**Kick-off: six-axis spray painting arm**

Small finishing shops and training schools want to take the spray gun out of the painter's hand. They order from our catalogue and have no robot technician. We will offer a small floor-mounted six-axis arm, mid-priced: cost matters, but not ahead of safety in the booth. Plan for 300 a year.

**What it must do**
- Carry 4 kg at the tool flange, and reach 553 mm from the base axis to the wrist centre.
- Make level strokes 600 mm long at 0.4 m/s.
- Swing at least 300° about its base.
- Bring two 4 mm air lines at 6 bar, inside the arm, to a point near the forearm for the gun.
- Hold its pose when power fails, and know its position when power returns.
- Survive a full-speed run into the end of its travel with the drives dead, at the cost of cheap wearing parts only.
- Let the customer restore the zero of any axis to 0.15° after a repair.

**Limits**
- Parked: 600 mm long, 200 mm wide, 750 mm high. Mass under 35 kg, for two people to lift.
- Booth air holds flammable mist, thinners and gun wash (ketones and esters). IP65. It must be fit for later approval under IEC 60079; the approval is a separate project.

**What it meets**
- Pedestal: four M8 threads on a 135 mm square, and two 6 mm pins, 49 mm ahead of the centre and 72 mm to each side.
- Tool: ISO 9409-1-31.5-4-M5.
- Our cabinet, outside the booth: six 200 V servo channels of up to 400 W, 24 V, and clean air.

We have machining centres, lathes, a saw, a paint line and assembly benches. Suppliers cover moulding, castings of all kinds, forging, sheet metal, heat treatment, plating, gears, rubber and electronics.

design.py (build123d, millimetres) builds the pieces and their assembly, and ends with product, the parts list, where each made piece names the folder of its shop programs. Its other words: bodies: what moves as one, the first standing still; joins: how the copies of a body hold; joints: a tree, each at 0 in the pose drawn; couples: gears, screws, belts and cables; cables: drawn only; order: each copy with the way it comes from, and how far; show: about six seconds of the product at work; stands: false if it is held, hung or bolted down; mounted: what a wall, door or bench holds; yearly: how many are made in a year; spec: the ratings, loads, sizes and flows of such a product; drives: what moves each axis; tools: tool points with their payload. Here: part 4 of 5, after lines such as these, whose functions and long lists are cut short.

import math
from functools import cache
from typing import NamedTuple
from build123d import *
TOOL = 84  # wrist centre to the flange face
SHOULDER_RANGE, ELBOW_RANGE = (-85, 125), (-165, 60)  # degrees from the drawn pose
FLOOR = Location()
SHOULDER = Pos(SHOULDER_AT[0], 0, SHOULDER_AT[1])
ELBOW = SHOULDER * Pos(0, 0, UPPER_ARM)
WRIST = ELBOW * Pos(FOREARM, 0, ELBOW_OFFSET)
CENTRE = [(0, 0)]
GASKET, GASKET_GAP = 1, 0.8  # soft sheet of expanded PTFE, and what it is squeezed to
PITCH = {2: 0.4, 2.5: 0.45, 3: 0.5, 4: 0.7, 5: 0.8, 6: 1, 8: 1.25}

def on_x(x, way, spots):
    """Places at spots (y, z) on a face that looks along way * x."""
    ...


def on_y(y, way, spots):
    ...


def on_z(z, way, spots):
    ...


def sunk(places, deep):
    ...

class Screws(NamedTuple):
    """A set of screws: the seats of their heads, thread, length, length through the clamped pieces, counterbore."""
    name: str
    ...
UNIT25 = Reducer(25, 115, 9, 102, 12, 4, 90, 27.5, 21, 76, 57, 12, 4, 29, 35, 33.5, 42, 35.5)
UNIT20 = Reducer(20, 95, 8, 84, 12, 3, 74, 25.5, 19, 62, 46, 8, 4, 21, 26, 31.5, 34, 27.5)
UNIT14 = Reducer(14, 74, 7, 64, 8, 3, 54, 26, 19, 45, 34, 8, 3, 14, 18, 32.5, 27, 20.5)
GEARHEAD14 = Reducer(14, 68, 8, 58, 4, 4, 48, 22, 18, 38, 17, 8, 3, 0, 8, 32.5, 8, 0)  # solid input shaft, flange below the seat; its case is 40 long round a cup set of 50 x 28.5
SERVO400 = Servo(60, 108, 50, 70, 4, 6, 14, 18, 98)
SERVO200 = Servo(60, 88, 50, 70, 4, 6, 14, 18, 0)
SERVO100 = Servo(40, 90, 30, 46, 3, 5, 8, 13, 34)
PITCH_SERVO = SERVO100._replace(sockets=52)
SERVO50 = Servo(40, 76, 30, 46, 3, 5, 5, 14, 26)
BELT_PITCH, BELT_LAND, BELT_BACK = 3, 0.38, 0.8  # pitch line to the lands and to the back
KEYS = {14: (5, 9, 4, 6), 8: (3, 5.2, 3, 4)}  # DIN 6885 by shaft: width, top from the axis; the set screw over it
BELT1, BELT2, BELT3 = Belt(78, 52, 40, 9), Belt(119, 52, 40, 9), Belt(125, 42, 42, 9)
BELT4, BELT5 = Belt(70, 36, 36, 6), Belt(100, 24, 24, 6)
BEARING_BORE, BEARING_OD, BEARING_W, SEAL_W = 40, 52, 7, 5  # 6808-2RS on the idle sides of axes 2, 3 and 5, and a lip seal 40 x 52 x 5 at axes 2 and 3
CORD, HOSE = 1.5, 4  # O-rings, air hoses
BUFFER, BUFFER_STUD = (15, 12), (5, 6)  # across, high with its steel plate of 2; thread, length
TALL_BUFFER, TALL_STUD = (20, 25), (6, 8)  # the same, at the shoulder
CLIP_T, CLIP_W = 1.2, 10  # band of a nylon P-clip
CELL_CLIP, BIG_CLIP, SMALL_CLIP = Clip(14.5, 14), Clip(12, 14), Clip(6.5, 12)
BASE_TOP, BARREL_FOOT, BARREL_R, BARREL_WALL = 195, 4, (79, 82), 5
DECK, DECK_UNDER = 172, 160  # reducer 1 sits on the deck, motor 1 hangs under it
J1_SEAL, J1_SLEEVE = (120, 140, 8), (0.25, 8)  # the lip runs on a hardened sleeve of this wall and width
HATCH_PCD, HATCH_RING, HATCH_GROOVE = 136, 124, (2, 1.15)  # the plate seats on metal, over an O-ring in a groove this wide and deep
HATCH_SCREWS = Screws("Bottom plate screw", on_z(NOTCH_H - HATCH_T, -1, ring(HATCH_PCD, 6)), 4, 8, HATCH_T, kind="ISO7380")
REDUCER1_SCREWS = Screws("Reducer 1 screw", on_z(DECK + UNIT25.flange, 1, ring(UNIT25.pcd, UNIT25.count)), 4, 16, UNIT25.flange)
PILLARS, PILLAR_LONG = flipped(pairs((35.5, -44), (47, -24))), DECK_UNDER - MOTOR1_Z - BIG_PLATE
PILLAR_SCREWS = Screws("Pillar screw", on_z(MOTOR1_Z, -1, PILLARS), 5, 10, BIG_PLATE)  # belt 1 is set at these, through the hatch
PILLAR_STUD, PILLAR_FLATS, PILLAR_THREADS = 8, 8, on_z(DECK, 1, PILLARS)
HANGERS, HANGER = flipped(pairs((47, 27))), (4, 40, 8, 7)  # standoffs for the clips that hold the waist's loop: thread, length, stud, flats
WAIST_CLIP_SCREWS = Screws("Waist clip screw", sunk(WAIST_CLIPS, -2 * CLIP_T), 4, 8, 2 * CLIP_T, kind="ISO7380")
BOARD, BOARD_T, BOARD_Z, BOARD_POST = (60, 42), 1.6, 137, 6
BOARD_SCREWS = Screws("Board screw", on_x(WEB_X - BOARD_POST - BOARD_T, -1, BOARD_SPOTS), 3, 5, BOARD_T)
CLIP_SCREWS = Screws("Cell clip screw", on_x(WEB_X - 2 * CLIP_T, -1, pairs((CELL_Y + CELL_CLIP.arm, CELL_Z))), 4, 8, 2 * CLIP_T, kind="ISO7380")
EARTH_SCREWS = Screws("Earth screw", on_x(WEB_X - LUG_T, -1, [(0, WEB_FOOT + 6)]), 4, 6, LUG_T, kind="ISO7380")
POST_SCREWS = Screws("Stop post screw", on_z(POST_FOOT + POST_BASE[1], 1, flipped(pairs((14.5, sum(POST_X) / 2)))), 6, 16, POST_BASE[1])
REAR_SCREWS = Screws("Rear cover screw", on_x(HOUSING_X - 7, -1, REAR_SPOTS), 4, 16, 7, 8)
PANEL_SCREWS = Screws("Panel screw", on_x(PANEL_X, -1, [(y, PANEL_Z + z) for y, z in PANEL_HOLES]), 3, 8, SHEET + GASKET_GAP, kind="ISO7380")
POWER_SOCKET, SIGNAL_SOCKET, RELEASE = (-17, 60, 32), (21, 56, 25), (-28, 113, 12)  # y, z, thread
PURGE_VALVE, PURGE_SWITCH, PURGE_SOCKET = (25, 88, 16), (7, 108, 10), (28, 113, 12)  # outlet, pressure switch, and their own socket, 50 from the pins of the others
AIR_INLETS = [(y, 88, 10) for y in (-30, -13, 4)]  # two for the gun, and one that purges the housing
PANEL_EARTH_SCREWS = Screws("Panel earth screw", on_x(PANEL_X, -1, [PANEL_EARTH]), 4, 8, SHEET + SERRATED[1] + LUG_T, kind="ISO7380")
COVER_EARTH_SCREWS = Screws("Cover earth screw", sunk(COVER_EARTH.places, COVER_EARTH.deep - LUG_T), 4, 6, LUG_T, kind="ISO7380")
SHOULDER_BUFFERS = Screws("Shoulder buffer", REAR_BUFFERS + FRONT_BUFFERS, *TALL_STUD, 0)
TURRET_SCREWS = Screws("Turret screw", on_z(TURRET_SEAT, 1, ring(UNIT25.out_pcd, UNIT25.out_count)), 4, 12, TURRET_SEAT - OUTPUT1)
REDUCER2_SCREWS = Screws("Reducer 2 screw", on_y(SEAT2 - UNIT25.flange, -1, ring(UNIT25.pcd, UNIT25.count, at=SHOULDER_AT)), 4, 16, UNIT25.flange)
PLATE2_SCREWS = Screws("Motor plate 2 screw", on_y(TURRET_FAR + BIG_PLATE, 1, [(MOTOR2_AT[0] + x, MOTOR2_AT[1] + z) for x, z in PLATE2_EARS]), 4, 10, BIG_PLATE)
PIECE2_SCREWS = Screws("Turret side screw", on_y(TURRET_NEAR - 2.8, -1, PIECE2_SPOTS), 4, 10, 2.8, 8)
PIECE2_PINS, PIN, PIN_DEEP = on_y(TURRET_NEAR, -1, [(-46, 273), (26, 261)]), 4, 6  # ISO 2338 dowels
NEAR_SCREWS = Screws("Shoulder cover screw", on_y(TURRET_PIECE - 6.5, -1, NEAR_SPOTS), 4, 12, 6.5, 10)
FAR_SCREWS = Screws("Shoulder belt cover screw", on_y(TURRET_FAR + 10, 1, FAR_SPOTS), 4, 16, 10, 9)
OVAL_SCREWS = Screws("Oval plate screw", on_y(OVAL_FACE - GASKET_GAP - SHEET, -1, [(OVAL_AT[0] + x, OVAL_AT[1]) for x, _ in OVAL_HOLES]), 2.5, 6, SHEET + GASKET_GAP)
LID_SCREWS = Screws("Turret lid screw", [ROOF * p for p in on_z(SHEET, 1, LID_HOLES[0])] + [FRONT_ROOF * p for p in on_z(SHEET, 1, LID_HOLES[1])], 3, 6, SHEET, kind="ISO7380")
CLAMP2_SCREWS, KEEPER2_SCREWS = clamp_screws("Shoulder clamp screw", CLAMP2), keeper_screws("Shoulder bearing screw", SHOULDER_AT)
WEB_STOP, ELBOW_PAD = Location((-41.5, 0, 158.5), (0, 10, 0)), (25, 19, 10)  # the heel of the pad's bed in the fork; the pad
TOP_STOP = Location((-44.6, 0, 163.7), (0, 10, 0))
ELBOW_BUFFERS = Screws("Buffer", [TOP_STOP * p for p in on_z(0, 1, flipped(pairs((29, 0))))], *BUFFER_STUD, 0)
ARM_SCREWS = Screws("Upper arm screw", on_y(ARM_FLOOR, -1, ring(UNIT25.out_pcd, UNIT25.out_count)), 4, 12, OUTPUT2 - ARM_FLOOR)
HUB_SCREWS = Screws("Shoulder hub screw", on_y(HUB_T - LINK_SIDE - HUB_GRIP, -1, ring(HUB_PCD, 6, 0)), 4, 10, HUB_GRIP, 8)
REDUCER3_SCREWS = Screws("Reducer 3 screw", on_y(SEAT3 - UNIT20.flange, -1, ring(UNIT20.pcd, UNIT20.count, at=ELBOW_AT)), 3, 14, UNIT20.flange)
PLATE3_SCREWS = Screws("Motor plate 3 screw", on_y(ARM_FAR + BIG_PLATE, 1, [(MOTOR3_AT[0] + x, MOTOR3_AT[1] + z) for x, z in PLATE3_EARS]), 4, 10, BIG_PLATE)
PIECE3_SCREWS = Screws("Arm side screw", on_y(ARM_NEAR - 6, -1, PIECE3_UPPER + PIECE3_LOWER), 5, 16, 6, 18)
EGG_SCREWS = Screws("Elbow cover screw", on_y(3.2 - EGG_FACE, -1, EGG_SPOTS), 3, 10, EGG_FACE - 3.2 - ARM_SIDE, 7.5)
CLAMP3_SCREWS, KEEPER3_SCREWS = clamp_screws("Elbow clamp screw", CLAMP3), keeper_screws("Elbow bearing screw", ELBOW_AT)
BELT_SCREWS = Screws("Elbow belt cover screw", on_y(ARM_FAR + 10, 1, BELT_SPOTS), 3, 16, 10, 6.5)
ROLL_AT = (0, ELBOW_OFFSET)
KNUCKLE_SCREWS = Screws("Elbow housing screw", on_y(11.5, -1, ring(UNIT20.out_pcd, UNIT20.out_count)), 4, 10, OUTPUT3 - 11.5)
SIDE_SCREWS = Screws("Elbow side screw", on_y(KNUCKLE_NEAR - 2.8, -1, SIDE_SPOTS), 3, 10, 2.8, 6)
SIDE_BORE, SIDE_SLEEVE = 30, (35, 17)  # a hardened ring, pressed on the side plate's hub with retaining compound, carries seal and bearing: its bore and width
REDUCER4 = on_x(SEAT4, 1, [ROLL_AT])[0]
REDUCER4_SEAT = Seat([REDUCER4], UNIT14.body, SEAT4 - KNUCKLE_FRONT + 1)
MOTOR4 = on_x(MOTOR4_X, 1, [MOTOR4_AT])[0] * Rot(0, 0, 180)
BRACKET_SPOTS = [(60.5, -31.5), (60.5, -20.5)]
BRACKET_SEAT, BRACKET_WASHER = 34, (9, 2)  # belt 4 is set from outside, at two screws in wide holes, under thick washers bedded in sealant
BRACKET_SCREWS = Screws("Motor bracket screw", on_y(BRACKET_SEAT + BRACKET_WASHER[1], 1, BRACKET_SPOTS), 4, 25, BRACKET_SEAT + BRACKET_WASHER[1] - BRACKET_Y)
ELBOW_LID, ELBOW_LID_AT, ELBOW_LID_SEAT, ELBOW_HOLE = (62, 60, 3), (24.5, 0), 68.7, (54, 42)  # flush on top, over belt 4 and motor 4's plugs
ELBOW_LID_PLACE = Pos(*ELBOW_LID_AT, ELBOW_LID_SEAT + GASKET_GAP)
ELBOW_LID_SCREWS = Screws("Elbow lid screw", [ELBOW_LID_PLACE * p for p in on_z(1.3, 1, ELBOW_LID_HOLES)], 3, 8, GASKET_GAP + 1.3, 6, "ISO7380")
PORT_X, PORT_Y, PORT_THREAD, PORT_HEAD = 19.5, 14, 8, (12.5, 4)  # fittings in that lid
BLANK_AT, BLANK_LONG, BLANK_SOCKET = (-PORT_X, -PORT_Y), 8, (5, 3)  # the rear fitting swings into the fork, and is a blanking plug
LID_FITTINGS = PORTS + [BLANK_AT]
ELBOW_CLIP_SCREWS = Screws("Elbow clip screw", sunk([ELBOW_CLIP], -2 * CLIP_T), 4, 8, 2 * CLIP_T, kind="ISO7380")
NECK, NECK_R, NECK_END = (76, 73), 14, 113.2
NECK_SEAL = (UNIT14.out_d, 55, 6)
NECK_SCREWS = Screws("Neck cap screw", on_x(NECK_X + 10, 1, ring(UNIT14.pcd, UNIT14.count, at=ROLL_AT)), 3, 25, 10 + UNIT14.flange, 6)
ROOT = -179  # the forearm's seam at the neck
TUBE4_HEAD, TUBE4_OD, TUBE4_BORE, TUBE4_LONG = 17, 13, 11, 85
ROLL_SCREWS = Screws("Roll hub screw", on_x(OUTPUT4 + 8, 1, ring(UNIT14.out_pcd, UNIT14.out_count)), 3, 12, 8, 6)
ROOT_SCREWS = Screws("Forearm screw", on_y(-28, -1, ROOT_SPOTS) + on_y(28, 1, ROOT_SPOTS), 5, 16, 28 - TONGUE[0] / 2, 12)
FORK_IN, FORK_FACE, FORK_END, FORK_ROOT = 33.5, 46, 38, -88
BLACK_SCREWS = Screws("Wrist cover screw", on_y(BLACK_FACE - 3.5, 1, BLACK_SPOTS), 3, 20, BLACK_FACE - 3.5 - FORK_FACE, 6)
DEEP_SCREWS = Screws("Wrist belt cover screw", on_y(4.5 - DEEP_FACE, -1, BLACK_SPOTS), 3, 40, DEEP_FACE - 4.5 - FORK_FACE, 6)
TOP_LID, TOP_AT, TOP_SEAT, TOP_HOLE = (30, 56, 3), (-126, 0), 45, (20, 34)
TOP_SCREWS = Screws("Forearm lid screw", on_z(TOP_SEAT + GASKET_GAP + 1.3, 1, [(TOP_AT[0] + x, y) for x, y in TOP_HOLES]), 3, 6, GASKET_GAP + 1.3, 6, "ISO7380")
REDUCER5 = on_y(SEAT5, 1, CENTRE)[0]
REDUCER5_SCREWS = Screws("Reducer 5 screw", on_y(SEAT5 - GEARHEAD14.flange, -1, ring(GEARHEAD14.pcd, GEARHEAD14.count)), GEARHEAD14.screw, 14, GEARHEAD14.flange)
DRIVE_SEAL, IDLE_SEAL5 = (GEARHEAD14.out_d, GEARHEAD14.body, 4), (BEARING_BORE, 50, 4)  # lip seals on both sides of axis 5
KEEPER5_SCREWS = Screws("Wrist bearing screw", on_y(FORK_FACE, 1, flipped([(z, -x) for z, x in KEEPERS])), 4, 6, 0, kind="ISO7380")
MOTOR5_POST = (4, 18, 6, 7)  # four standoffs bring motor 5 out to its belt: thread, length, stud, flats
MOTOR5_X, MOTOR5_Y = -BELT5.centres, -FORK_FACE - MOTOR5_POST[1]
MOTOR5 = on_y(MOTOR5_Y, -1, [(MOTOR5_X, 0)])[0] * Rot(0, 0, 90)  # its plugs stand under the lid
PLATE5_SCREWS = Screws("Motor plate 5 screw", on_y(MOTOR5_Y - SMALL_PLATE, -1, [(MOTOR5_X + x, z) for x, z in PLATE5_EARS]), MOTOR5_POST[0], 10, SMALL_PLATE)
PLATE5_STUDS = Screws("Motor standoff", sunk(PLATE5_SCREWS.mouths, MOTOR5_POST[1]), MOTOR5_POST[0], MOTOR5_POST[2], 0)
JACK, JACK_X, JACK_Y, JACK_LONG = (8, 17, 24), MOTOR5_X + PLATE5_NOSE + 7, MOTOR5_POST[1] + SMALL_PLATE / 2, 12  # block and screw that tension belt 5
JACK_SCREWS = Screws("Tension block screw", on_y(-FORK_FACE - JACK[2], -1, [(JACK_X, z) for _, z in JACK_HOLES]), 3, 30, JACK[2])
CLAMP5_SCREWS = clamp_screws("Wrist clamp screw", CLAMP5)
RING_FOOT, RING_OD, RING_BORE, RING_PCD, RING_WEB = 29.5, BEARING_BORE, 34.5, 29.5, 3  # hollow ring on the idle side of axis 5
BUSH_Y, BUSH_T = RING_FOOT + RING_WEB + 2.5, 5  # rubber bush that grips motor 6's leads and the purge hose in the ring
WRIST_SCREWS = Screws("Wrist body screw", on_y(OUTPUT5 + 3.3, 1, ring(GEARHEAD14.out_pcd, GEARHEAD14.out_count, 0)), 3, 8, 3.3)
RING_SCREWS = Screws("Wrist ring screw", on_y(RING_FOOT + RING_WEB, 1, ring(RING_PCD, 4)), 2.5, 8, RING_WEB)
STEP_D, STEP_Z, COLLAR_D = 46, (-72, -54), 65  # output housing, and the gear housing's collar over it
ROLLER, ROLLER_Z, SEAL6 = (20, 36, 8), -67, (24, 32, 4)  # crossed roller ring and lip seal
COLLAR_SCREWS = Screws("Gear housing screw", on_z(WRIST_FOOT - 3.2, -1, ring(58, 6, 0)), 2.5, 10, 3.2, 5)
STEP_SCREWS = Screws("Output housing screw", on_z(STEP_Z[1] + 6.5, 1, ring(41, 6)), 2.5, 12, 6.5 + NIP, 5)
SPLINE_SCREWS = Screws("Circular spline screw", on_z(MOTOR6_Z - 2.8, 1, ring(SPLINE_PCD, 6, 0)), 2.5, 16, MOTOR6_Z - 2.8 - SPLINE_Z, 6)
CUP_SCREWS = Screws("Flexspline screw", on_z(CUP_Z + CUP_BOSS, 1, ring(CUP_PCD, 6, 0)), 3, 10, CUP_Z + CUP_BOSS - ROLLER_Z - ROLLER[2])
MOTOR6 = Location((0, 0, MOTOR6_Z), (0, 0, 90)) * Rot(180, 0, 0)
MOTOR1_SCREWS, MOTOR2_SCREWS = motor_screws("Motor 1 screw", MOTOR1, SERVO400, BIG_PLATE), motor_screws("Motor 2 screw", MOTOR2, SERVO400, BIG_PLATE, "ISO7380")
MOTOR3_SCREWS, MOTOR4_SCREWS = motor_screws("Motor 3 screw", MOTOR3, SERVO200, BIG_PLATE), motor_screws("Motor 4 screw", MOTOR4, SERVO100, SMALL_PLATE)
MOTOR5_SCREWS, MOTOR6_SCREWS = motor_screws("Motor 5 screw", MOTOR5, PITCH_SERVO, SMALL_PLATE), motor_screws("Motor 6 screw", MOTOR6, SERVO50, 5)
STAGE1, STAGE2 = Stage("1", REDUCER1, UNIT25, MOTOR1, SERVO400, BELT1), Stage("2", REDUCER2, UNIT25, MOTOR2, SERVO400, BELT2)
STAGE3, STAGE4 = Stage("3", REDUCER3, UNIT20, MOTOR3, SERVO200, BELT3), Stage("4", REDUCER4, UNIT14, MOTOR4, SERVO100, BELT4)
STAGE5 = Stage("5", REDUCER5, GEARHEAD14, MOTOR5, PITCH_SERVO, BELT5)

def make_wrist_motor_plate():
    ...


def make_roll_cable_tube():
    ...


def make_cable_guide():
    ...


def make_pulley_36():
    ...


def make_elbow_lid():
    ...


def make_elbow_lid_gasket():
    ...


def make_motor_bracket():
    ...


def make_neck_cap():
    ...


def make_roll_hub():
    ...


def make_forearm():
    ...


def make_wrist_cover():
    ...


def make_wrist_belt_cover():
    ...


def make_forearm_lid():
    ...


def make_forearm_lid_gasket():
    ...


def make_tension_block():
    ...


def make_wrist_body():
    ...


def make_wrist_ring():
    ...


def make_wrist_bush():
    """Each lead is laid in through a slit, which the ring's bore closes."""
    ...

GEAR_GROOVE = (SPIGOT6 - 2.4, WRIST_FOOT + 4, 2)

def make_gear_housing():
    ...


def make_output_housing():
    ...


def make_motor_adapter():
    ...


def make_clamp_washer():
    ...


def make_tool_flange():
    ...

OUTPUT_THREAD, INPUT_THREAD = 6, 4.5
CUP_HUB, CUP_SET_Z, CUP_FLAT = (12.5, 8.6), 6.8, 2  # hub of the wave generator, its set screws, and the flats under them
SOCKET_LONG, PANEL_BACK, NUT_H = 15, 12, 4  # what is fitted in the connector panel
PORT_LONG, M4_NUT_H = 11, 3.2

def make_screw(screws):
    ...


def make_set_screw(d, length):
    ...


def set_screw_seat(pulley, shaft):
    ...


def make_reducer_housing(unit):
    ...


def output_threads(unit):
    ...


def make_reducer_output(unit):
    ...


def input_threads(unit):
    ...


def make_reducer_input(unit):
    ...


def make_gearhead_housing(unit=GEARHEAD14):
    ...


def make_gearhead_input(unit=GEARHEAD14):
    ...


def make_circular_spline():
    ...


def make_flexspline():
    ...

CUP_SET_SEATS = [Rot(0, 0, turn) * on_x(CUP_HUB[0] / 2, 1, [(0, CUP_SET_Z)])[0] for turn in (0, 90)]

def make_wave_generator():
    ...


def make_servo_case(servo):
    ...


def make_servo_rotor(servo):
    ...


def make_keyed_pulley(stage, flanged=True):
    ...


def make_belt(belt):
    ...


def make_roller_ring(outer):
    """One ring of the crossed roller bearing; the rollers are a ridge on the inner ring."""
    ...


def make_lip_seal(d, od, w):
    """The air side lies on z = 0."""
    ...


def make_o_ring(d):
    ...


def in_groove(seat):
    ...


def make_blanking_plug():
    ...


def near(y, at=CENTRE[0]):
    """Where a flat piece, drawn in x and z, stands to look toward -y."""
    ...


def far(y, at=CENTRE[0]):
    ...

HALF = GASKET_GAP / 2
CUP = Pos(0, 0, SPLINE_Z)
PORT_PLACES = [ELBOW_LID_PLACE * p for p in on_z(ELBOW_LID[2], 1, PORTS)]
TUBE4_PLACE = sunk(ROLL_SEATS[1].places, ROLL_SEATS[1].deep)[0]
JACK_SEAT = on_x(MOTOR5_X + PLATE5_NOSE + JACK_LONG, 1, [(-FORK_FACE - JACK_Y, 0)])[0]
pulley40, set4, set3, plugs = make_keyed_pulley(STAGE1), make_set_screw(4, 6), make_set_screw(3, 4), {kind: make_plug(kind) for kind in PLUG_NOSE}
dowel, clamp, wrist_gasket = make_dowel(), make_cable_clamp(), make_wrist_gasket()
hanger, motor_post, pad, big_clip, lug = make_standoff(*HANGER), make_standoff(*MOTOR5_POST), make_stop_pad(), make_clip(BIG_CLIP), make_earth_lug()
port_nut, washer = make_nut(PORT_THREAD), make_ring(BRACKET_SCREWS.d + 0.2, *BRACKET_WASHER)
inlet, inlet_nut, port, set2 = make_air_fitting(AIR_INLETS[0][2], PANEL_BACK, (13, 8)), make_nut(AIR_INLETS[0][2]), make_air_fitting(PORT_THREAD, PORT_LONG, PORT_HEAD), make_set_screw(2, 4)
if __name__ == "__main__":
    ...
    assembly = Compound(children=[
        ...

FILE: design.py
        ELBOW * ELBOW_LID_PLACE * Pos(0, 0, -HALF) * make_elbow_lid_gasket(),  # Elbow lid gasket-1
        ELBOW * ELBOW_LID_PLACE * make_elbow_lid(),  # Elbow lid-1
        *[ELBOW * p * port for p in PORT_PLACES],  # Air port
        ELBOW * ELBOW_LID_PLACE * Pos(*BLANK_AT, ELBOW_LID[2]) * make_blanking_plug(),  # Blanking plug-1
        *[ELBOW * ELBOW_LID_PLACE * p * port_nut for p in on_z(0, -1, LID_FITTINGS)],  # Air port nut
        *[ELBOW * p * washer for p in on_y(BRACKET_SEAT, 1, BRACKET_SPOTS)],  # Sealing washer
        ELBOW * in_groove(REDUCER4_SEAT) * make_o_ring(UNIT14.body),  # Neck O-ring-1
        ELBOW * REDUCER4 * make_reducer_housing(UNIT14),  # Reducer 14 housing-1
        ELBOW * REDUCER4 * make_reducer_output(UNIT14),  # Reducer 14 output-1
        ELBOW * STAGE4.input * make_reducer_input(UNIT14),  # Reducer 14 input-1
        ELBOW * STAGE4.driven * make_pulley_36(),  # Pulley 36-1
        ELBOW * MOTOR4 * make_servo_case(SERVO100),  # Servo 100 case-1
        ELBOW * STAGE4.rotor * make_servo_rotor(SERVO100),  # Servo 100 rotor-1
        WRIST * MOTOR5 * make_servo_case(PITCH_SERVO),  # Pitch servo case-1
        WRIST * STAGE5.rotor * make_servo_rotor(PITCH_SERVO),  # Pitch servo rotor-1
        ELBOW * STAGE4.driver * make_keyed_pulley(STAGE4),  # Motor pulley 36-1
        WRIST * STAGE5.driver * make_keyed_pulley(STAGE5),  # Pulley 24-1
        WRIST * STAGE5.driven * make_keyed_pulley(STAGE5, flanged=False),  # Plain pulley 24-1
        *[set_screw_seat(p, SERVO100.shaft) * set3 for p in (ELBOW * STAGE4.driver, WRIST * STAGE5.driver, WRIST * STAGE5.driven)],  # Small set screw
        ELBOW * STAGE4.plane * make_belt(BELT4),  # Roll belt-1
        ELBOW * make_motor_bracket(),  # Motor bracket-1
        ELBOW * make_neck_cap(),  # Neck cap-1
        ELBOW * on_x(NECK_END, -1, [ROLL_AT])[0] * make_lip_seal(*NECK_SEAL),  # Neck seal-1
        WRIST * make_roll_hub(),  # Roll hub-1
        WRIST * TUBE4_PLACE * make_roll_cable_tube(),  # Roll cable tube-1
        WRIST * TUBE4_PLACE * Pos(0, 0, -TUBE4_LONG) * make_cable_guide(),  # Cable guide-1
        WRIST * make_forearm(),  # Forearm-1
        WRIST * Pos(*TOP_AT, TOP_SEAT + HALF) * make_forearm_lid_gasket(),  # Forearm lid gasket-1
        WRIST * Pos(*TOP_AT, TOP_SEAT + GASKET_GAP) * make_forearm_lid(),  # Forearm lid-1
        WRIST * REDUCER5 * make_gearhead_housing(),  # Wrist reducer housing-1
        WRIST * REDUCER5 * make_reducer_output(GEARHEAD14),  # Wrist reducer output-1
        WRIST * STAGE5.input * make_gearhead_input(),  # Wrist reducer input-1
        WRIST * STAGE5.plane * make_belt(BELT5),  # Wrist belt-1
        *[WRIST * p * motor_post for p in PLATE5_STUDS.seats],  # Motor standoff
        WRIST * near(MOTOR5_Y, (MOTOR5_X, 0)) * make_wrist_motor_plate(),  # Wrist motor plate-1
        WRIST * near(-FORK_FACE, (JACK_X, 0)) * make_tension_block(),  # Tension block-1
        WRIST * JACK_SEAT * make_set_screw(3, JACK_LONG),  # Tension screw-1
        *[WRIST * p * wrist_gasket for p in (near(-FORK_FACE - HALF), far(FORK_FACE + HALF))],  # Wrist gasket
        WRIST * far(FORK_FACE + GASKET_GAP) * make_wrist_cover(),  # Wrist cover-1
        WRIST * near(-FORK_FACE - GASKET_GAP) * make_wrist_belt_cover(),  # Wrist belt cover-1
        WRIST * make_wrist_body(),  # Wrist body-1
        WRIST * far(RING_FOOT) * make_wrist_ring(),  # Wrist ring-1
        WRIST * far(BUSH_Y) * make_wrist_bush(),  # Wrist bush-1
        WRIST * near(-FORK_IN) * make_lip_seal(*DRIVE_SEAL),  # Wrist drive seal-1
        WRIST * far(FORK_IN) * make_lip_seal(*IDLE_SEAL5),  # Wrist idle seal-1
        WRIST * make_gear_housing(),  # Gear housing-1
        WRIST * Pos(0, 0, GEAR_GROOVE[1] + GEAR_GROOVE[2] / 2) * make_o_ring(50),  # Wrist O-ring-1
        WRIST * make_output_housing(),  # Output housing-1
        WRIST * make_motor_adapter(),  # Motor adapter-1
        WRIST * MOTOR6 * make_servo_case(SERVO50),  # Servo 50 case-1
        WRIST * MOTOR6 * make_servo_rotor(SERVO50),  # Servo 50 rotor-1
        WRIST * CUP * make_circular_spline(),  # Circular spline-1
        WRIST * CUP * make_flexspline(),  # Flexspline-1
        WRIST * CUP * make_wave_generator(),  # Wave generator-1
        *[WRIST * CUP * p * set2 for p in sunk(CUP_SET_SEATS, CUP_HUB[0] / 2 - CUP_FLAT - 4)],  # Wave generator screw
        WRIST * Pos(0, 0, ROLLER_Z) * make_roller_ring(True),  # Flange bearing outer ring-1
        WRIST * Pos(0, 0, ROLLER_Z) * make_roller_ring(False),  # Flange bearing inner ring-1
        WRIST * Pos(0, 0, STEP_Z[0]) * make_lip_seal(*SEAL6),  # Flange seal-1
        WRIST * make_clamp_washer(),  # Clamp washer-1
        WRIST * make_tool_flange(),  # Tool flange-1
        *[p * make_screw(HATCH_SCREWS) for p in HATCH_SCREWS.seats],  # Bottom plate screw
        *[p * make_screw(REDUCER1_SCREWS) for p in REDUCER1_SCREWS.seats],  # Reducer 1 screw
        *[p * make_screw(PILLAR_SCREWS) for p in PILLAR_SCREWS.seats],  # Pillar screw
        *[p * make_screw(MOTOR1_SCREWS) for p in MOTOR1_SCREWS.seats],  # Motor 1 screw
        *[p * make_screw(BOARD_SCREWS) for p in BOARD_SCREWS.seats],  # Board screw
        *[p * make_screw(CLIP_SCREWS) for p in CLIP_SCREWS.seats],  # Cell clip screw
        *[p * make_screw(EARTH_SCREWS) for p in EARTH_SCREWS.seats],  # Earth screw
        *[p * make_screw(PANEL_EARTH_SCREWS) for p in PANEL_EARTH_SCREWS.seats],  # Panel earth screw
        *[p * make_screw(COVER_EARTH_SCREWS) for p in COVER_EARTH_SCREWS.seats],  # Cover earth screw
        *[p * make_screw(WAIST_CLIP_SCREWS) for p in WAIST_CLIP_SCREWS.seats],  # Waist clip screw
        *[p * make_screw(POST_SCREWS) for p in POST_SCREWS.seats],  # Stop post screw
        *[p * make_screw(REAR_SCREWS) for p in REAR_SCREWS.seats],  # Rear cover screw
        *[p * make_screw(PANEL_SCREWS) for p in PANEL_SCREWS.seats],  # Panel screw
        *[p * make_screw(TURRET_SCREWS) for p in TURRET_SCREWS.seats],  # Turret screw
        *[p * make_screw(REDUCER2_SCREWS) for p in REDUCER2_SCREWS.seats],  # Reducer 2 screw
        *[p * make_screw(PLATE2_SCREWS) for p in PLATE2_SCREWS.seats],  # Motor plate 2 screw
        *[p * make_screw(MOTOR2_SCREWS) for p in MOTOR2_SCREWS.seats],  # Motor 2 screw
        *[p * make_screw(PIECE2_SCREWS) for p in PIECE2_SCREWS.seats],  # Turret side screw
        *[p * make_screw(NEAR_SCREWS) for p in NEAR_SCREWS.seats],  # Shoulder cover screw
        *[p * make_screw(FAR_SCREWS) for p in FAR_SCREWS.seats],  # Shoulder belt cover screw
        *[p * make_screw(OVAL_SCREWS) for p in OVAL_SCREWS.seats],  # Oval plate screw
        *[p * make_screw(LID_SCREWS) for p in LID_SCREWS.seats],  # Turret lid screw
        *[p * make_screw(CLAMP2_SCREWS) for p in CLAMP2_SCREWS.seats],  # Shoulder clamp screw
        *[p * make_screw(KEEPER2_SCREWS) for p in KEEPER2_SCREWS.seats],  # Shoulder bearing screw
        *[SHOULDER * p * make_screw(ARM_SCREWS) for p in ARM_SCREWS.seats],  # Upper arm screw
        *[SHOULDER * p * make_screw(HUB_SCREWS) for p in HUB_SCREWS.seats],  # Shoulder hub screw
        *[SHOULDER * p * make_screw(REDUCER3_SCREWS) for p in REDUCER3_SCREWS.seats],  # Reducer 3 screw
        *[SHOULDER * p * make_screw(PLATE3_SCREWS) for p in PLATE3_SCREWS.seats],  # Motor plate 3 screw
        *[SHOULDER * p * make_screw(MOTOR3_SCREWS) for p in MOTOR3_SCREWS.seats],  # Motor 3 screw
        *[SHOULDER * p * make_screw(PIECE3_SCREWS) for p in PIECE3_SCREWS.seats],  # Arm side screw
        *[SHOULDER * p * make_screw(EGG_SCREWS) for p in EGG_SCREWS.seats],  # Elbow cover screw
        *[SHOULDER * p * make_screw(CLAMP3_SCREWS) for p in CLAMP3_SCREWS.seats],  # Elbow clamp screw
        *[SHOULDER * p * make_screw(KEEPER3_SCREWS) for p in KEEPER3_SCREWS.seats],  # Elbow bearing screw
        *[SHOULDER * p * make_screw(BELT_SCREWS) for p in BELT_SCREWS.seats],  # Elbow belt cover screw
        *[ELBOW * p * make_screw(KNUCKLE_SCREWS) for p in KNUCKLE_SCREWS.seats],  # Elbow housing screw
        *[ELBOW * p * make_screw(SIDE_SCREWS) for p in SIDE_SCREWS.seats],  # Elbow side screw
        *[ELBOW * p * make_screw(BRACKET_SCREWS) for p in BRACKET_SCREWS.seats],  # Motor bracket screw
        *[ELBOW * p * make_screw(MOTOR4_SCREWS) for p in MOTOR4_SCREWS.seats],  # Motor 4 screw
        *[ELBOW * p * make_screw(NECK_SCREWS) for p in NECK_SCREWS.seats],  # Neck cap screw
        *[ELBOW * p * make_screw(ELBOW_CLIP_SCREWS) for p in ELBOW_CLIP_SCREWS.seats],  # Elbow clip screw
        *[ELBOW * p * make_screw(ELBOW_LID_SCREWS) for p in ELBOW_LID_SCREWS.seats],  # Elbow lid screw
        *[WRIST * p * make_screw(ROLL_SCREWS) for p in ROLL_SCREWS.seats],  # Roll hub screw
        *[WRIST * p * make_screw(ROOT_SCREWS) for p in ROOT_SCREWS.seats],  # Forearm screw
        *[WRIST * p * make_screw(BLACK_SCREWS) for p in BLACK_SCREWS.seats],  # Wrist cover screw
        *[WRIST * p * make_screw(DEEP_SCREWS) for p in DEEP_SCREWS.seats],  # Wrist belt cover screw
        *[WRIST * p * make_screw(TOP_SCREWS) for p in TOP_SCREWS.seats],  # Forearm lid screw
        *[WRIST * p * make_screw(REDUCER5_SCREWS) for p in REDUCER5_SCREWS.seats],  # Reducer 5 screw
        *[WRIST * p * make_screw(PLATE5_SCREWS) for p in PLATE5_SCREWS.seats],  # Motor plate 5 screw
        *[WRIST * p * make_screw(MOTOR5_SCREWS) for p in MOTOR5_SCREWS.seats],  # Motor 5 screw
        *[WRIST * p * make_screw(JACK_SCREWS) for p in JACK_SCREWS.seats],  # Tension block screw
        *[WRIST * p * make_screw(CLAMP5_SCREWS) for p in CLAMP5_SCREWS.seats],  # Wrist clamp screw
        *[WRIST * p * make_screw(KEEPER5_SCREWS) for p in KEEPER5_SCREWS.seats],  # Wrist bearing screw
        *[WRIST * p * make_screw(WRIST_SCREWS) for p in WRIST_SCREWS.seats],  # Wrist body screw
        *[WRIST * p * make_screw(RING_SCREWS) for p in RING_SCREWS.seats],  # Wrist ring screw
        *[WRIST * p * make_screw(COLLAR_SCREWS) for p in COLLAR_SCREWS.seats],  # Gear housing screw
        *[WRIST * p * make_screw(STEP_SCREWS) for p in STEP_SCREWS.seats],  # Output housing screw
        *[WRIST * p * make_screw(SPLINE_SCREWS) for p in SPLINE_SCREWS.seats],  # Circular spline screw
        *[WRIST * p * make_screw(MOTOR6_SCREWS) for p in MOTOR6_SCREWS.seats],  # Motor 6 screw
        *[WRIST * p * make_screw(CUP_SCREWS) for p in CUP_SCREWS.seats],  # Flexspline screw
        *[p * make_screw(STAGE1.screws) for p in STAGE1.screws.seats],  # Pulley 1 screw
        *[p * make_screw(STAGE2.screws) for p in STAGE2.screws.seats],  # Pulley 2 screw
        *[SHOULDER * p * make_screw(STAGE3.screws) for p in STAGE3.screws.seats],  # Pulley 3 screw
        *[ELBOW * p * make_screw(STAGE4.screws) for p in STAGE4.screws.seats],  # Pulley 4 screw
    ])

# ================================================================ product
YELLOW, GREY = "#e7a614 paint", "#7a7a78 paint"
CAST, PLATE, STEEL = "aluminium A356", "aluminium 6061-T6", "mild steel S235"  # castings that carry the arm go to a heat treater for T6 before they are machined
SEALING, WETTED, RUBBER = "PTFE", "rubber FFKM", "rubber FKM"  # what thinners and gun wash can reach is PTFE or FFKM; FKM stays inside

REDUCER_NAMES = {UNIT25: "strain wave reducer, sealed hollow-shaft gearhead 25, 100 to 1, 67 N m, bore 29", UNIT20: "strain wave reducer, sealed hollow-shaft gearhead 20, 80 to 1, 34 N m, bore 21",
                 UNIT14: "strain wave reducer, sealed hollow-shaft gearhead 14, 100 to 1, 7.8 N m, bore 14", GEARHEAD14: "strain wave reducer, sealed gearhead 14 with input shaft and flange output, 53 square, 50.5 long, 80 to 1, 7.8 N m"}
CUP_SET, CROSSED, BALLS = "strain wave reducer, cup component set 11 with Oldham coupling, 100 to 1, 5 N m", "crossed roller bearing 20 x 36 x 8, split outer ring, 3.1 kN", "stainless ball bearing S6808-2RS, 40 x 52 x 7"
FINE = {32: 1.5, 25: 1.5, 16: 1.5, 12: 1, 10: 1, 8: 0.75}  # pitches of the fittings
X, Y, Z = Vector(1, 0, 0), Vector(0, 1, 0), Vector(0, 0, 1)


def xyz(v):
    return [round(c, 3) for c in v]


def threads(places, d, deep, male=False, pitch=None):
    return [{"male": male, "d": d, "pitch": pitch or PITCH[d], "from": xyz(p.position), "to": xyz((p * Pos(0, 0, -deep)).position)} for p in places]


def made(name, material, finish, **more):
    return {name: {"folder": name.lower().replace(" ", "_"), "material": material, "finish": finish, **more}}


def bought(name, what, material, finish, grams, **more):
    return {name: {"bought": what, "material": material, "finish": finish, "grams": grams, **more}}


def reducer_pieces(name, unit, grams):
    what = REDUCER_NAMES[unit]
    return (bought(f"{name} housing", what, "alloy steel", "bright steel", grams[0])
            | bought(f"{name} output", what, "bearing steel", "bright steel", grams[1], threads=threads(output_threads(unit), unit.out_screw, OUTPUT_THREAD))
            | bought(f"{name} input", what, "alloy steel", "bright steel", grams[2], threads=threads(input_threads(unit), 3, INPUT_THREAD) if unit.bore else []))


def servo_pieces(name, servo, watts, torque, grams):
    what = f"short-frame AC servo motor 200 V {watts} W, {torque} N m, 3000 rpm rated, 6000 top, with 24 V brake, 17 bit absolute encoder, sunk sockets {servo.sockets or servo.length} behind the flange and a shaft of {servo.shaft} x {servo.out} to order"
    return bought(f"{name} case", what, "aluminium", "black paint", grams[0]) | bought(f"{name} rotor", what, "steel", "bright steel", grams[1])


def pulley_piece(name, stage, grams, rim="flanged"):
    _, top, d, _ = KEYS[stage.servo.shaft]
    r = stage.belt.radii[1] - BELT_LAND
    what = f"timing pulley HTD 3M, {stage.belt.driver} teeth, {stage.belt.width} mm belt, {rim}, bore {stage.servo.shaft} with keyway"
    return bought(name, what, "aluminium 6061", "aluminium", grams, threads=threads(on_x(r, 1, CENTRE), d, r - top))


def belt_piece(name, belt):
    what = f"timing belt round-tooth 3 mm, {belt.width} wide, endless, {belt.teeth * BELT_PITCH} long, {belt.teeth} teeth"
    return bought(name, what, "rubber", "black rubber", round(belt.teeth * belt.width / 150, 1), flexible=True)


def seal_piece(name, d, od, w):
    return bought(name, f"rotary shaft seal {d} x {od} x {w}, spring-loaded PTFE lip and dust lip in a pressed case", SEALING, "black plastic", round((od ** 2 - d ** 2) * w / 600, 1))


def fitting_pieces(name, nut, what, thread, material, finish, grams, long=PANEL_BACK):
    return (bought(name, what, material, finish, grams, threads=threads([Location()], thread, long, True, FINE[thread]))
            | bought(nut, f"panel nut M{thread} x {FINE[thread]}", "brass", "nickel", round(thread / 4), threads=threads([Pos(0, 0, NUT_H)], thread, NUT_H, False, FINE[thread])))


def standoff_piece(name, d, length, stud, across, grams):
    return bought(name, f"male-female hexagon standoff M{d} x {length:g} + {stud}, {across} across flats, steel", "steel", "zinc steel", grams,
                  threads=threads([Location()], d, stud, True) + threads([Pos(0, 0, length)], d, min(2.5 * d, length - 1.5)))


SCREWS = {"base": [HATCH_SCREWS, REDUCER1_SCREWS, PILLAR_SCREWS, MOTOR1_SCREWS, BOARD_SCREWS, CLIP_SCREWS, EARTH_SCREWS, POST_SCREWS, REAR_SCREWS, PANEL_SCREWS,
                   PANEL_EARTH_SCREWS, COVER_EARTH_SCREWS, WAIST_CLIP_SCREWS],
          "turret": [TURRET_SCREWS, REDUCER2_SCREWS, PLATE2_SCREWS, MOTOR2_SCREWS, PIECE2_SCREWS, NEAR_SCREWS, FAR_SCREWS, OVAL_SCREWS, LID_SCREWS, CLAMP2_SCREWS, KEEPER2_SCREWS],
          "upper arm": [ARM_SCREWS, HUB_SCREWS, REDUCER3_SCREWS, PLATE3_SCREWS, MOTOR3_SCREWS, PIECE3_SCREWS, EGG_SCREWS, CLAMP3_SCREWS, KEEPER3_SCREWS, BELT_SCREWS],
          "elbow housing": [KNUCKLE_SCREWS, SIDE_SCREWS, BRACKET_SCREWS, MOTOR4_SCREWS, NECK_SCREWS, ELBOW_CLIP_SCREWS, ELBOW_LID_SCREWS],
          "forearm": [ROLL_SCREWS, ROOT_SCREWS, BLACK_SCREWS, DEEP_SCREWS, TOP_SCREWS, REDUCER5_SCREWS, PLATE5_SCREWS, MOTOR5_SCREWS, JACK_SCREWS, CLAMP5_SCREWS, KEEPER5_SCREWS],
          "wrist body": [WRIST_SCREWS, RING_SCREWS, COLLAR_SCREWS, STEP_SCREWS, SPLINE_SCREWS, MOTOR6_SCREWS],
          "flange": [CUP_SCREWS],
          **{f"input {s.name}": [s.screws] for s in (STAGE1, STAGE2, STAGE3, STAGE4)}}
# Screws are of class 12.9 with a zinc flake coat; the heads of these are painted over
PAINTED = [NEAR_SCREWS, FAR_SCREWS, OVAL_SCREWS, LID_SCREWS, PIECE3_SCREWS, EGG_SCREWS, BELT_SCREWS, SIDE_SCREWS, ELBOW_LID_SCREWS, ROOT_SCREWS, TOP_SCREWS, COLLAR_SCREWS]

PIECES = {}
for entry in (
        *(made(name, CAST, GREY) for name in ("Base", "Rear cover")),
        *(made(name, CAST, YELLOW) for name in ("Turret", "Turret side piece", "Shoulder cover", "Shoulder belt cover", "Upper arm", "Arm side piece", "Elbow belt cover",
                                                "Elbow housing", "Elbow side plate", "Forearm", "Wrist body")),
        *(made(name, PLATE, YELLOW) for name in ("Elbow cover", "Elbow lid", "Neck cap", "Forearm lid", "Gear housing", "Output housing")),
        *(made(name, PLATE, "aluminium") for name in ("Waist pulley", "Pulley 52", "Pulley 42", "Pulley 36", "Motor adapter", "Base cable tube", "Roll cable tube", "Cable clamp")),
        *(made(name, "aluminium 7075-T6", "aluminium") for name in ("Shoulder hub", "Roll hub", "Wrist ring")),
        *(made(name, "aluminium 5052-H32", YELLOW) for name in ("Oval plate", "Turret lid")),
        *(made(name, "aluminium 5052-H32", "aluminium") for name in ("Bottom plate", "Connector panel")),
        *(made(name, STEEL, "zinc steel") for name in ("Base motor plate", "Shoulder motor plate", "Elbow motor plate", "Wrist motor plate", "Motor bracket")),
        *(made(name, SEALING, "black plastic", flexible=True) for name in ("Rear gasket", "Panel gasket", "Shoulder gasket", "Shoulder belt gasket", "Elbow gasket", "Elbow belt gasket",
                                                                           "Elbow lid gasket", "Forearm lid gasket", "Wrist gasket", "Oval gasket")),  # expanded PTFE
        *(made(name, "rubber", "black rubber") for name in ("Stop pad", "Elbow pad")),  # polyurethane sheet, 95 Shore A
        *(made(name, PLATE, "black paint") for name in ("Wrist cover", "Wrist belt cover")),
        made("Wrist bush", RUBBER, "black rubber"), made("Cable guide", "acetal (POM)", "white plastic"), made("Stop post", STEEL, GREY), made("Tension block", PLATE, "aluminium"),
        made("Clamp washer", "steel C45", "blackened steel"), made("Tool flange", "steel C45", YELLOW), made("Interface board", "FR4", "green plastic"),
        reducer_pieces("Reducer 25", UNIT25, (1428, 420, 200)), reducer_pieces("Reducer 20", UNIT20, (938, 276, 120)),
        reducer_pieces("Reducer 14", UNIT14, (483, 142, 74)), reducer_pieces("Wrist reducer", GEARHEAD14, (325, 100, 15)),
        servo_pieces("Servo 400", SERVO400, 400, 1.27, (1200, 400)), servo_pieces("Servo 200", SERVO200, 200, 0.64, (950, 300)),
        servo_pieces("Servo 100", SERVO100, 100, 0.32, (480, 120)), servo_pieces("Pitch servo", PITCH_SERVO, 100, 0.32, (480, 120)),
        servo_pieces("Servo 50", SERVO50, 50, 0.16, (370, 80)),
        bought("Circular spline", CUP_SET, "cast iron", "grey steel", 25), bought("Flexspline", CUP_SET, "alloy steel", "bright steel", 10, flexible=True),
        bought("Wave generator", CUP_SET, "bearing steel", "bright steel", 15, threads=threads(CUP_SET_SEATS, 2, (CUP_HUB[0] - SERVO50.shaft) / 2)),
        bought("Flange bearing outer ring", CROSSED, "bearing steel", "ground steel", 23.6), bought("Flange bearing inner ring", CROSSED, "bearing steel", "ground steel", 16.4),
        bought("Idle bearing outer ring", BALLS, "stainless steel 420", "ground steel", 16), bought("Idle bearing inner ring", BALLS, "stainless steel 420", "ground steel", 17),
        pulley_piece("Motor pulley 40", STAGE1, 30), pulley_piece("Motor pulley 42", STAGE3, 34), pulley_piece("Motor pulley 36", STAGE4, 20), pulley_piece("Pulley 24", STAGE5, 8),
        pulley_piece("Plain pulley 24", STAGE5, 6, "without flanges"),
        belt_piece("Base belt", BELT1), belt_piece("Shoulder belt", BELT2), belt_piece("Elbow belt", BELT3), belt_piece("Roll belt", BELT4), belt_piece("Wrist belt", BELT5),
        seal_piece("Turret seal", *J1_SEAL), seal_piece("Idle seal", BEARING_BORE, BEARING_OD, SEAL_W), seal_piece("Neck seal", *NECK_SEAL), seal_piece("Flange seal", *SEAL6),
        seal_piece("Wrist drive seal", *DRIVE_SEAL), seal_piece("Wrist idle seal", *IDLE_SEAL5),
        bought("Turret sleeve", f"thin wear sleeve for a shaft of {J1_SEAL[0]}, {J1_SLEEVE[1]} wide, hard stainless steel, plunge-ground", "stainless steel", "ground steel", 6),
        bought("Elbow sleeve", f"inner ring IR {SIDE_SLEEVE[0]} x {BEARING_BORE} x {SIDE_SLEEVE[1]}, hardened stainless steel, plunge-ground for seals", "stainless steel 420", "ground steel", 39),
        bought("Buffer", "polyurethane stop buffer {} x {}, 95 Shore A, on a steel plate with stud M{} x {}".format(*BUFFER, *BUFFER_STUD), "rubber", "black rubber", 4,
               threads=threads([Location()], *BUFFER_STUD, True)),
        bought("Shoulder buffer", "polyurethane stop buffer {} x {}, 92 Shore A, on a steel plate with stud M{} x {}".format(*TALL_BUFFER, *TALL_STUD), "rubber", "black rubber", 15,
               threads=threads([Location()], *TALL_STUD, True)),
        bought("Power plug", "keyed latching plug, 6 crimp contacts, 250 V 9 A", "pa6", "black plastic", 1.2),
        bought("Encoder plug", "keyed latching plug, 6 crimp contacts, 50 V 3 A", "pa6", "white plastic", 0.8),
        bought("Backup cell", "lithium thionyl chloride cell ER14335, 3.6 V 1.65 Ah, with a current limiter of 100 ohms potted to its end, 50 long in all, with lead and plug", "steel", "violet plastic", 17),
        bought("Cell clip", "nylon P-clip 14 mm, 10 wide, M4", "pa6", "black plastic", 1.4),
        bought("Large clip", f"nylon P-clip {BIG_CLIP.d} mm, {CLIP_W} wide, M4", "pa6", "black plastic", 1),
        bought("Small clip", f"nylon P-clip {SMALL_CLIP.d} mm, {CLIP_W} wide, M4", "pa6", "black plastic", 0.8),
        bought("Serrated washer", "serrated lock washer DIN 6798 A 4.3", "stainless steel 304", "stainless steel", 0.1),
        bought("Sealing washer", "thick washer 4.2 x {} x {}, stainless".format(*BRACKET_WASHER), "stainless steel 304", "stainless steel", 0.8),
        bought("Earth lug", "crimp ring terminal M4, 1.5 mm2", "copper", "tin", 0.8),
        fitting_pieces("Power socket", "Power socket nut", "circular panel socket M32, rear-mounted, 27 pins, 250 V 10 A, IP67", POWER_SOCKET[2], "brass", "nickel", 70, SOCKET_LONG),
        fitting_pieces("Signal socket", "Signal socket nut", "circular panel socket M25, rear-mounted, screened, 21 pins, 60 V 3 A, IP67", SIGNAL_SOCKET[2], "brass", "nickel", 45, SOCKET_LONG),
        fitting_pieces("Brake release button", "Button nut", "panel push button 12 mm, momentary, flush, 24 V 2 A, IP67", RELEASE[2], "stainless steel 304", "stainless steel", 6),
        fitting_pieces("Air inlet", "Air inlet nut", "push-in bulkhead union M10 for 4 mm hose, 10 bar", AIR_INLETS[0][2], "brass", "nickel", 10),
        fitting_pieces("Air port", "Air port nut", "push-in bulkhead union M8 for 4 mm hose, 10 bar", PORT_THREAD, "brass", "brass", 7, PORT_LONG),
        bought("Blanking plug", f"blanking plug M{PORT_THREAD} x {FINE[PORT_THREAD]} with hexagon socket and captive seal", "brass", "brass", 7,
               threads=threads([Location()], PORT_THREAD, BLANK_LONG, True, FINE[PORT_THREAD])),
        fitting_pieces("Purge switch", "Purge switch nut", "differential pressure switch M10, Ex ia, opens under 1 mbar, with potted lead", PURGE_SWITCH[2], "stainless steel 304", "stainless steel", 20),
        fitting_pieces("Purge valve", "Purge valve nut", "purge outlet valve M16, bore 10, opens at 5 mbar, with spark arrester and Ex ia flow switch that closes at 25 l a minute, with potted lead",
                       PURGE_VALVE[2], "stainless steel 304", "stainless steel", 40),
        fitting_pieces("Purge socket", "Purge socket nut", "circular panel socket M12 for Ex i circuits, blue, keyed, rear-mounted, 4 pins, potted back, IP67", PURGE_SOCKET[2], "pa6", "blue plastic", 5, SOCKET_LONG),
        standoff_piece("Clip standoff", *HANGER, 13), standoff_piece("Motor standoff", *MOTOR5_POST, 5.6),
        standoff_piece("Pillar", PILLAR_SCREWS.d, round(PILLAR_LONG), PILLAR_STUD, PILLAR_FLATS, 12), standoff_piece("Board standoff", 3, BOARD_POST, 6, 5.5, 1.4),
        *({f"{name} O-ring": {"bought": f"ORING {d}x{CORD}", "material": compound}} for name, d, compound in (
            ("Hatch", HATCH_RING, RUBBER), ("Large", UNIT25.body, RUBBER), ("Elbow", UNIT20.body, RUBBER), ("Neck", UNIT14.body, WETTED), ("Wrist", 50, WETTED))),
        *({name: {"bought": what}} for name, what in (
            ("Large set screw", "ISO4026 M4x6"), ("Small set screw", "ISO4026 M3x4"), ("Wave generator screw", "ISO4026 M2x4"), ("Tension screw", f"ISO4026 M3x{JACK_LONG}"),
            ("Earth nut", "ISO4032 M4"), ("Dowel", f"ISO2338 {PIN}x{2 * PIN_DEEP}"))),
        *({s.name: {"bought": f"{s.kind} M{s.d}x{s.length}", "finish": YELLOW if s in PAINTED else "zinc steel"}} for sets in SCREWS.values() for s in sets)):
    PIECES |= entry


def copies(*names):
    """Copies by name; a name without a number is its first copy, a set of screws all of them."""
    return [c for n in names for c in (n.copies if isinstance(n, Screws) else [n if n.rpartition("-")[2].isdigit() else f"{n}-1"])]


def several(name, *numbers):
    return [f"{name}-{k}" for k in numbers]


def plugs_of(motor):
    return [f"Power plug-{motor}", f"Encoder plug-{motor}"]


BODIES = {
    "base": ["Base"],
    "turret": ["Turret", "Reducer 25 output-1", "Base cable tube", "Turret lid", "Large O-ring-2", "Reducer 25 housing-2", "Servo 400 case-2", "Shoulder belt", "Shoulder motor plate",
               "Shoulder belt gasket", "Shoulder belt cover", "Turret side piece", "Shoulder gasket", "Shoulder cover", "Oval gasket", "Oval plate", "Dowel-1", "Dowel-2", "Idle seal-1",
               "Idle bearing outer ring-1", "Cable clamp-1", "Turret sleeve", SHOULDER_BUFFERS, *plugs_of(2)],
    "upper arm": ["Upper arm", "Reducer 25 output-2", "Shoulder hub", "Idle bearing inner ring-1", "Elbow O-ring", "Reducer 20 housing", "Servo 200 case", "Elbow belt", "Elbow motor plate",
                  "Elbow belt gasket", "Elbow belt cover", "Arm side piece", "Elbow gasket", "Elbow cover", "Dowel-3", "Dowel-4", "Idle seal-2", "Idle bearing outer ring-2", "Cable clamp-2",
                  "Elbow pad", ELBOW_BUFFERS, *plugs_of(3)],
    "elbow housing": ["Elbow housing", "Reducer 20 output", "Elbow side plate", "Idle bearing inner ring-2", *several("Dowel", 5, 6, 7, 8), "Air port-1", "Air port-2", "Neck O-ring",
                      "Reducer 14 housing", "Servo 100 case-1", "Roll belt", "Motor bracket", "Neck cap", "Neck seal", "Elbow sleeve", "Elbow lid", "Elbow lid gasket", "Large clip-2",
                      "Blanking plug", *several("Air port nut", 1, 2, 3), *several("Sealing washer", 1, 2), *plugs_of(4)],
    "forearm": ["Forearm", "Reducer 14 output", "Roll hub", "Roll cable tube", "Cable guide", "Forearm lid gasket", "Forearm lid", "Wrist reducer housing", "Pitch servo case", "Wrist belt",
                "Wrist motor plate", "Tension block", "Tension screw", "Wrist gasket-1", "Wrist gasket-2", "Wrist cover", "Wrist belt cover", "Idle bearing outer ring-3", "Cable clamp-3",
                "Wrist drive seal", "Wrist idle seal", PLATE5_STUDS, *plugs_of(5)],
    "wrist body": ["Wrist body", "Wrist reducer output", "Wrist ring", "Wrist bush", "Idle bearing inner ring-3", "Gear housing", "Wrist O-ring", "Output housing", "Motor adapter",
                   "Servo 50 case", "Circular spline", "Flange bearing outer ring", "Flange seal", *plugs_of(6)],
    "flange": ["Tool flange", "Flexspline", "Clamp washer", "Flange bearing inner ring"],
    "input 1": ["Reducer 25 input-1", "Waist pulley"], "rotor 1": ["Servo 400 rotor-1", "Motor pulley 40-1", "Large set screw-1"],
    "input 2": ["Reducer 25 input-2", "Pulley 52"], "rotor 2": ["Servo 400 rotor-2", "Motor pulley 40-2", "Large set screw-2"],
    "input 3": ["Reducer 20 input", "Pulley 42"], "rotor 3": ["Servo 200 rotor", "Motor pulley 42", "Large set screw-3"],
    "input 4": ["Reducer 14 input", "Pulley 36"], "rotor 4": ["Servo 100 rotor-1", "Motor pulley 36", "Small set screw-1"],
    "input 5": ["Wrist reducer input", "Plain pulley 24", "Small set screw-3"], "rotor 5": ["Pitch servo rotor", "Pulley 24-1", "Small set screw-2"],
    "rotor 6": ["Servo 50 rotor", "Wave generator", "Wave generator screw-1", "Wave generator screw-2"]}
LINKS = ["base", "turret", "upper arm", "elbow housing", "forearm", "wrist body", "flange"]


class Drive(NamedTuple):
    """One axis: place, direction, range from the drawn pose, speed, rated and peak torque, the reducer's ratio; then its servo and reducer."""
    name: str
    at: Location
    way: Vector
    range: tuple
    speed: float
    rated: float
    peak: float
    ratio: float
    servo: str
    reducer: str


# The controller bounds all ranges and speeds. Waist, shoulder and elbow meet a pad or buffers half a degree beyond each end of theirs;
# shoulder and elbow are held to 240 and 300 degrees a second, so that buffers and reducers bear a run into them
AXES = [Drive("waist", Pos(0, 0, BASE_TOP), Z, (-170, 170), 221, 67, 157, 100, "Servo 400 {}-1", "Reducer 25 {}-1"),
        Drive("shoulder", SHOULDER, Y, SHOULDER_RANGE, 240, 67, 157, 100, "Servo 400 {}-2", "Reducer 25 {}-2"),
        Drive("elbow", ELBOW, Y, ELBOW_RANGE, 300, 34, 74, 80, "Servo 200 {}-1", "Reducer 20 {}-1"),
        Drive("roll", WRIST * Pos(ROOT, 0, 0), X, (-180, 180), 308, 7.8, 28, 100, "Servo 100 {}-1", "Reducer 14 {}-1"),
        Drive("pitch", WRIST, Y, (-210, 30), 300, 7.8, 23, 80, "Pitch servo {}-1", "Wrist reducer {}-1"),
        Drive("flange", WRIST * Pos(0, 0, -TOOL), Z, (-360, 360), 342, 5, 11, 100, "Servo 50 {}-1", "")]
BELTED = [(FLOOR, STAGE1, "Motor pulley 40-1", "Waist pulley-1", "Base belt-1"), (FLOOR, STAGE2, "Motor pulley 40-2", "Pulley 52-1", "Shoulder belt-1"),
          (SHOULDER, STAGE3, "Motor pulley 42-1", "Pulley 42-1", "Elbow belt-1"), (ELBOW, STAGE4, "Motor pulley 36-1", "Pulley 36-1", "Roll belt-1"),
          (WRIST, STAGE5, "Pulley 24-1", "Plain pulley 24-1", "Wrist belt-1")]


def hinge(name, on, moves, at, way, **more):
    return {"name": name, "type": "hinge", "on": on, "moves": moves, "at": xyz(at.position), "axis": xyz(way), **more}


JOINTS = [hinge(a.name, on, moves, a.at, a.way, range=list(a.range)) for a, on, moves in zip(AXES, LINKS, LINKS[1:])]
JOINTS.append(hinge("rotor 6", "wrist body", "rotor 6", WRIST * CUP, Z))
COUPLES = [{"follows": "rotor 6", "drive": "flange", "ratio": -AXES[5].ratio, "between": ["Wave generator-1", "Flexspline-1"], "unit": True}]
for axis, link, (frame, stage, driver, driven, belt) in zip(AXES, LINKS, BELTED):
    shaft, rotor = f"input {stage.name}", f"rotor {stage.name}"
    JOINTS += [hinge(shaft, link, shaft, frame * stage.reducer, axis.way), hinge(rotor, link, rotor, frame * stage.motor, axis.way)]
    COUPLES += [{"follows": shaft, "drive": axis.name, "ratio": -axis.ratio, "between": [axis.reducer.format("input"), axis.reducer.format("output")], "unit": True},
                {"follows": rotor, "drive": shaft, "between": [driver, driven], "belt": belt}]

# Every screw has thread locker that seals, and the metal joints without a gasket (side pieces, lid, neck, wrist) are bedded in flange sealant; neither is listed
JOINS = [copies(a, b) + [how] for how, some in {
    "press": [("Turret seal", "Base"), ("Turret sleeve", "Turret"), ("Elbow sleeve", "Elbow side plate"), ("Neck seal", "Neck cap"),
              ("Wrist drive seal", "Forearm"), ("Wrist idle seal", "Forearm"), ("Wrist bush", "Wrist ring"), ("Cable guide", "Roll cable tube"), ("Flange bearing inner ring", "Tool flange"),
              ("Flange seal", "Output housing"), ("Idle seal-1", "Turret side piece"), ("Idle seal-2", "Arm side piece"), ("Idle bearing outer ring-1", "Turret side piece"),
              ("Idle bearing outer ring-2", "Arm side piece"), ("Idle bearing outer ring-3", "Forearm"),
              *((f"Dowel-{k + 1}", ("Turret", "Upper arm", "Elbow housing", "Elbow housing")[k // 2]) for k in range(8))],
    "glue": [("Base cable tube", "Turret"), ("Roll cable tube", "Roll hub"), ("Stop pad-1", "Stop post"), ("Stop pad-2", "Stop post"), ("Elbow pad", "Upper arm")],
    "snap": [(plug, axis.servo.format("case")) for k, axis in enumerate(AXES, 1) for plug in plugs_of(k)],
    "clamp": [("Cell clip-1", "Backup cell-1"), ("Cell clip-2", "Backup cell-2")]}.items() for a, b in some]


def put(way, travel, *names):
    return {"put": [n for name in names for n in ([name] if str(name)[0] == "@" else copies(name))], "from": xyz(way), "travel": travel}


def first(*names):
    return {"put": copies(*names)}


def group(name, *steps):
    return {"group": name, "steps": list(steps)}


def screwed(screws, frame=FLOOR):
    """One step for the screws of a set that go in the same way."""
    ways = {}
    for seat, name in zip(screws.seats, screws.copies):
        ways.setdefault(tuple(xyz(Plane(frame * seat).z_dir)), []).append(name)
    return [put(way, screws.length + 2, *names) for way, names in ways.items()]


def servo_unit(k, plate, screws, set_screw):
    _, stage, driver, _, _ = BELTED[k - 1]
    way = Plane(stage.motor).z_dir
    return group(f"motor {k}", first(AXES[k - 1].servo.format("case"), AXES[k - 1].servo.format("rotor")), put(way, 25, plate), *screwed(screws),
                 put(way, 20, driver), put(Plane(stage.rotor).x_dir, 14, set_screw))


def reducer_unit(k):
    _, stage, _, driven, _ = BELTED[k - 1]
    held = screwed(stage.screws) if stage.unit.bore else [put(Plane(stage.driven).x_dir, 20, "Small set screw-3")]
    return group(f"reducer {k}", first(*(AXES[k - 1].reducer.format(part) for part in ("housing", "output", "input"))), put(-Plane(stage.reducer).z_dir, 15, driven), *held)


def wound(belt):
    """An endless belt is hooked over the motor's flanged pulley; it and the plain driven pulley then slide into mesh along their teeth, and the motor's slots tension it."""
    return {"put": copies(belt), "in_place": "wound"}


def bearing(k):
    return f"Idle bearing outer ring-{k}", f"Idle bearing inner ring-{k}"


def led(path, *names):
    """One step for each copy that takes this way out."""
    return [{"put": [name], "path": path} for name in copies(*names)]


REAR_MOUNTED = ["Power socket", "Signal socket", "Purge socket", "Purge valve", "Purge switch"]
THROUGH_HATCH = [[0, 0, -12], [6, 0, 0], [0, 0, -DECK_UNDER]]
# The harness comes tested, with its two sockets and its crimped contacts. It is drawn up link by link, with each joint at mid travel;
# a plug's housing goes on once its lead is through
ORDER = [
    first("Base"), {"put": several("Pillar", 1, 2, 3, 4), "path": THROUGH_HATCH},
    servo_unit(1, "Base motor plate", MOTOR1_SCREWS, "Large set screw-1"), {"put": ["@motor 1"], "path": [[42, 0, 0], [0, 0, -180]]}, {"put": PILLAR_SCREWS.copies, "path": THROUGH_HATCH},
    # The waist belt hangs on the motor's pulley, and the reducer's pulley comes down into it
    wound("Base belt"), put(Z, 30, "Large O-ring-1"), reducer_unit(1), put(Z, 70, "@reducer 1"), *screwed(REDUCER1_SCREWS), put(Z, 15, "Turret seal"),
    group("turret", first("Turret"), put(-Z, 12, "Turret sleeve")), put(Z, 30, "@turret"), *screwed(TURRET_SCREWS), put(Z, 160, "Base cable tube"),
    # The harness goes in at the rear, is clipped and plugged through the hatch, and is fed up the tube and out of the turret's window while the roof is open
    put(-Z, 170, "Clip standoff-1", "Clip standoff-2"), put(-Z, 130, "Large clip-1", "Small clip"), *screwed(WAIST_CLIP_SCREWS), *led([[8, 0, 0], [0, 0, -40]], *plugs_of(1)),
    *led([[0, 0, 4], [-120, 0, 90]], "Turret lid"), *screwed(LID_SCREWS), *screwed(SHOULDER_BUFFERS), put(-Y, 15, "Dowel-1", "Dowel-2"),
    put(-Y, 120, "Large O-ring-2"), reducer_unit(2), put(-Y, 160, "@reducer 2"), *screwed(REDUCER2_SCREWS),
    servo_unit(2, "Shoulder motor plate", MOTOR2_SCREWS, "Large set screw-2"), put(Y, 140, "@motor 2"), *screwed(PLATE2_SCREWS), wound("Shoulder belt"),
    *led([[12, 0, 0], [0, 0, 4.5], [0, -40, 0]], "Power plug-2"), *led([[12, 0, 0], [0, -40, 0]], "Encoder plug-2"),
    {"put": ["Upper arm-1"], "path": [[0, -31, 0], [0, 0, 150]]}, *screwed(ARM_SCREWS), put(-Y, 60, "Shoulder hub"), *screwed(HUB_SCREWS),
    group("turret side", first("Turret side piece"), put(Y, 10, "Idle seal-1"), put(-Y, 25, *bearing(1)), *screwed(KEEPER2_SCREWS)), put(-Y, 45, "@turret side"), *screwed(PIECE2_SCREWS),
    put(-Y, 15, "Dowel-3", "Dowel-4"), put(-Y, 120, "Elbow O-ring"), reducer_unit(3), put(-Y, 150, "@reducer 3"), *screwed(REDUCER3_SCREWS),
    servo_unit(3, "Elbow motor plate", MOTOR3_SCREWS, "Large set screw-3"), put(Y, 110, "@motor 3"), *screwed(PLATE3_SCREWS), wound("Elbow belt"),
    # The harness goes in at the shoulder hub and is fetched out of the arm's tall window, in which motor 3 is plugged
    put(-Y, 15, "Cable clamp-1"), *screwed(CLAMP2_SCREWS), put(-Y, 45, *plugs_of(3)),
    put(Plane(TOP_STOP).z_dir, 12, *ELBOW_BUFFERS.copies), put(Plane(WEB_STOP).z_dir, 15, "Elbow pad"),
    {"put": ["Elbow housing-1"], "path": [[0, -24, 0], [0, 0, 130]]}, *screwed(KNUCKLE_SCREWS), put(-Y, 15, "Dowel-5", "Dowel-6"), put(-Y, 60, "Dowel-7", "Dowel-8"),
    put(X, 10, "Neck O-ring"), reducer_unit(4), put(X, 50, "@reducer 4"),
    group("neck", first("Neck cap"), put(X, 10, "Neck seal")), put(X, 25, "@neck"), *screwed(NECK_SCREWS),
    servo_unit(4, "Motor bracket", MOTOR4_SCREWS, "Small set screw-1"), put(-Y, 90, "@motor 4"), put(Y, 25, *several("Sealing washer", 1, 2)), *screwed(BRACKET_SCREWS), wound("Roll belt"),
    group("elbow side", first("Elbow side plate"), put(-Y, 20, "Elbow sleeve")), put(-Y, 30, "@elbow side"), *screwed(SIDE_SCREWS),
    group("arm side", first("Arm side piece"), put(Y, 10, "Idle seal-2"), put(-Y, 30, *bearing(2)), *screwed(KEEPER3_SCREWS)), put(-Y, 45, "@arm side"), *screwed(PIECE3_SCREWS),

    put(X, 20, "Roll hub"), *screwed(ROLL_SCREWS), put(X, 95, "Roll cable tube"), *led([[-12, 0, 0], [0, 0, 55]], "Cable guide"),
    # The harness goes in at the elbow's hub. Through the top it is coiled, plugged, clipped and fed into the roll tube; the hoses are pushed into the lid's ports before that goes down
    put(-Y, 15, "Cable clamp-2"), *screwed(CLAMP3_SCREWS), *led([[0, 0, 12], [0, 4, 0], [0, 0, 75]], *plugs_of(4)[::-1]), *led([[0, 0, 4], [8, 0, 0], [0, 0, 40]], "Large clip-2"), *screwed(ELBOW_CLIP_SCREWS),
    group("elbow lid", first("Elbow lid"), put(Z, 15, *several("Air port", 1, 2), "Blanking plug"), put(-Z, 12, *several("Air port nut", 1, 2, 3))),
    put(Z, 10, "Elbow lid gasket"), put(Z, 20, "@elbow lid"), *screwed(ELBOW_LID_SCREWS),
    group("forearm", first("Forearm"), put(-Y, 15, "Wrist drive seal"), put(-Y, 10, "Wrist idle seal"), put(Y, 15, *bearing(3)), *screwed(KEEPER5_SCREWS)), put(X, 20, "@forearm"), *screwed(ROOT_SCREWS),
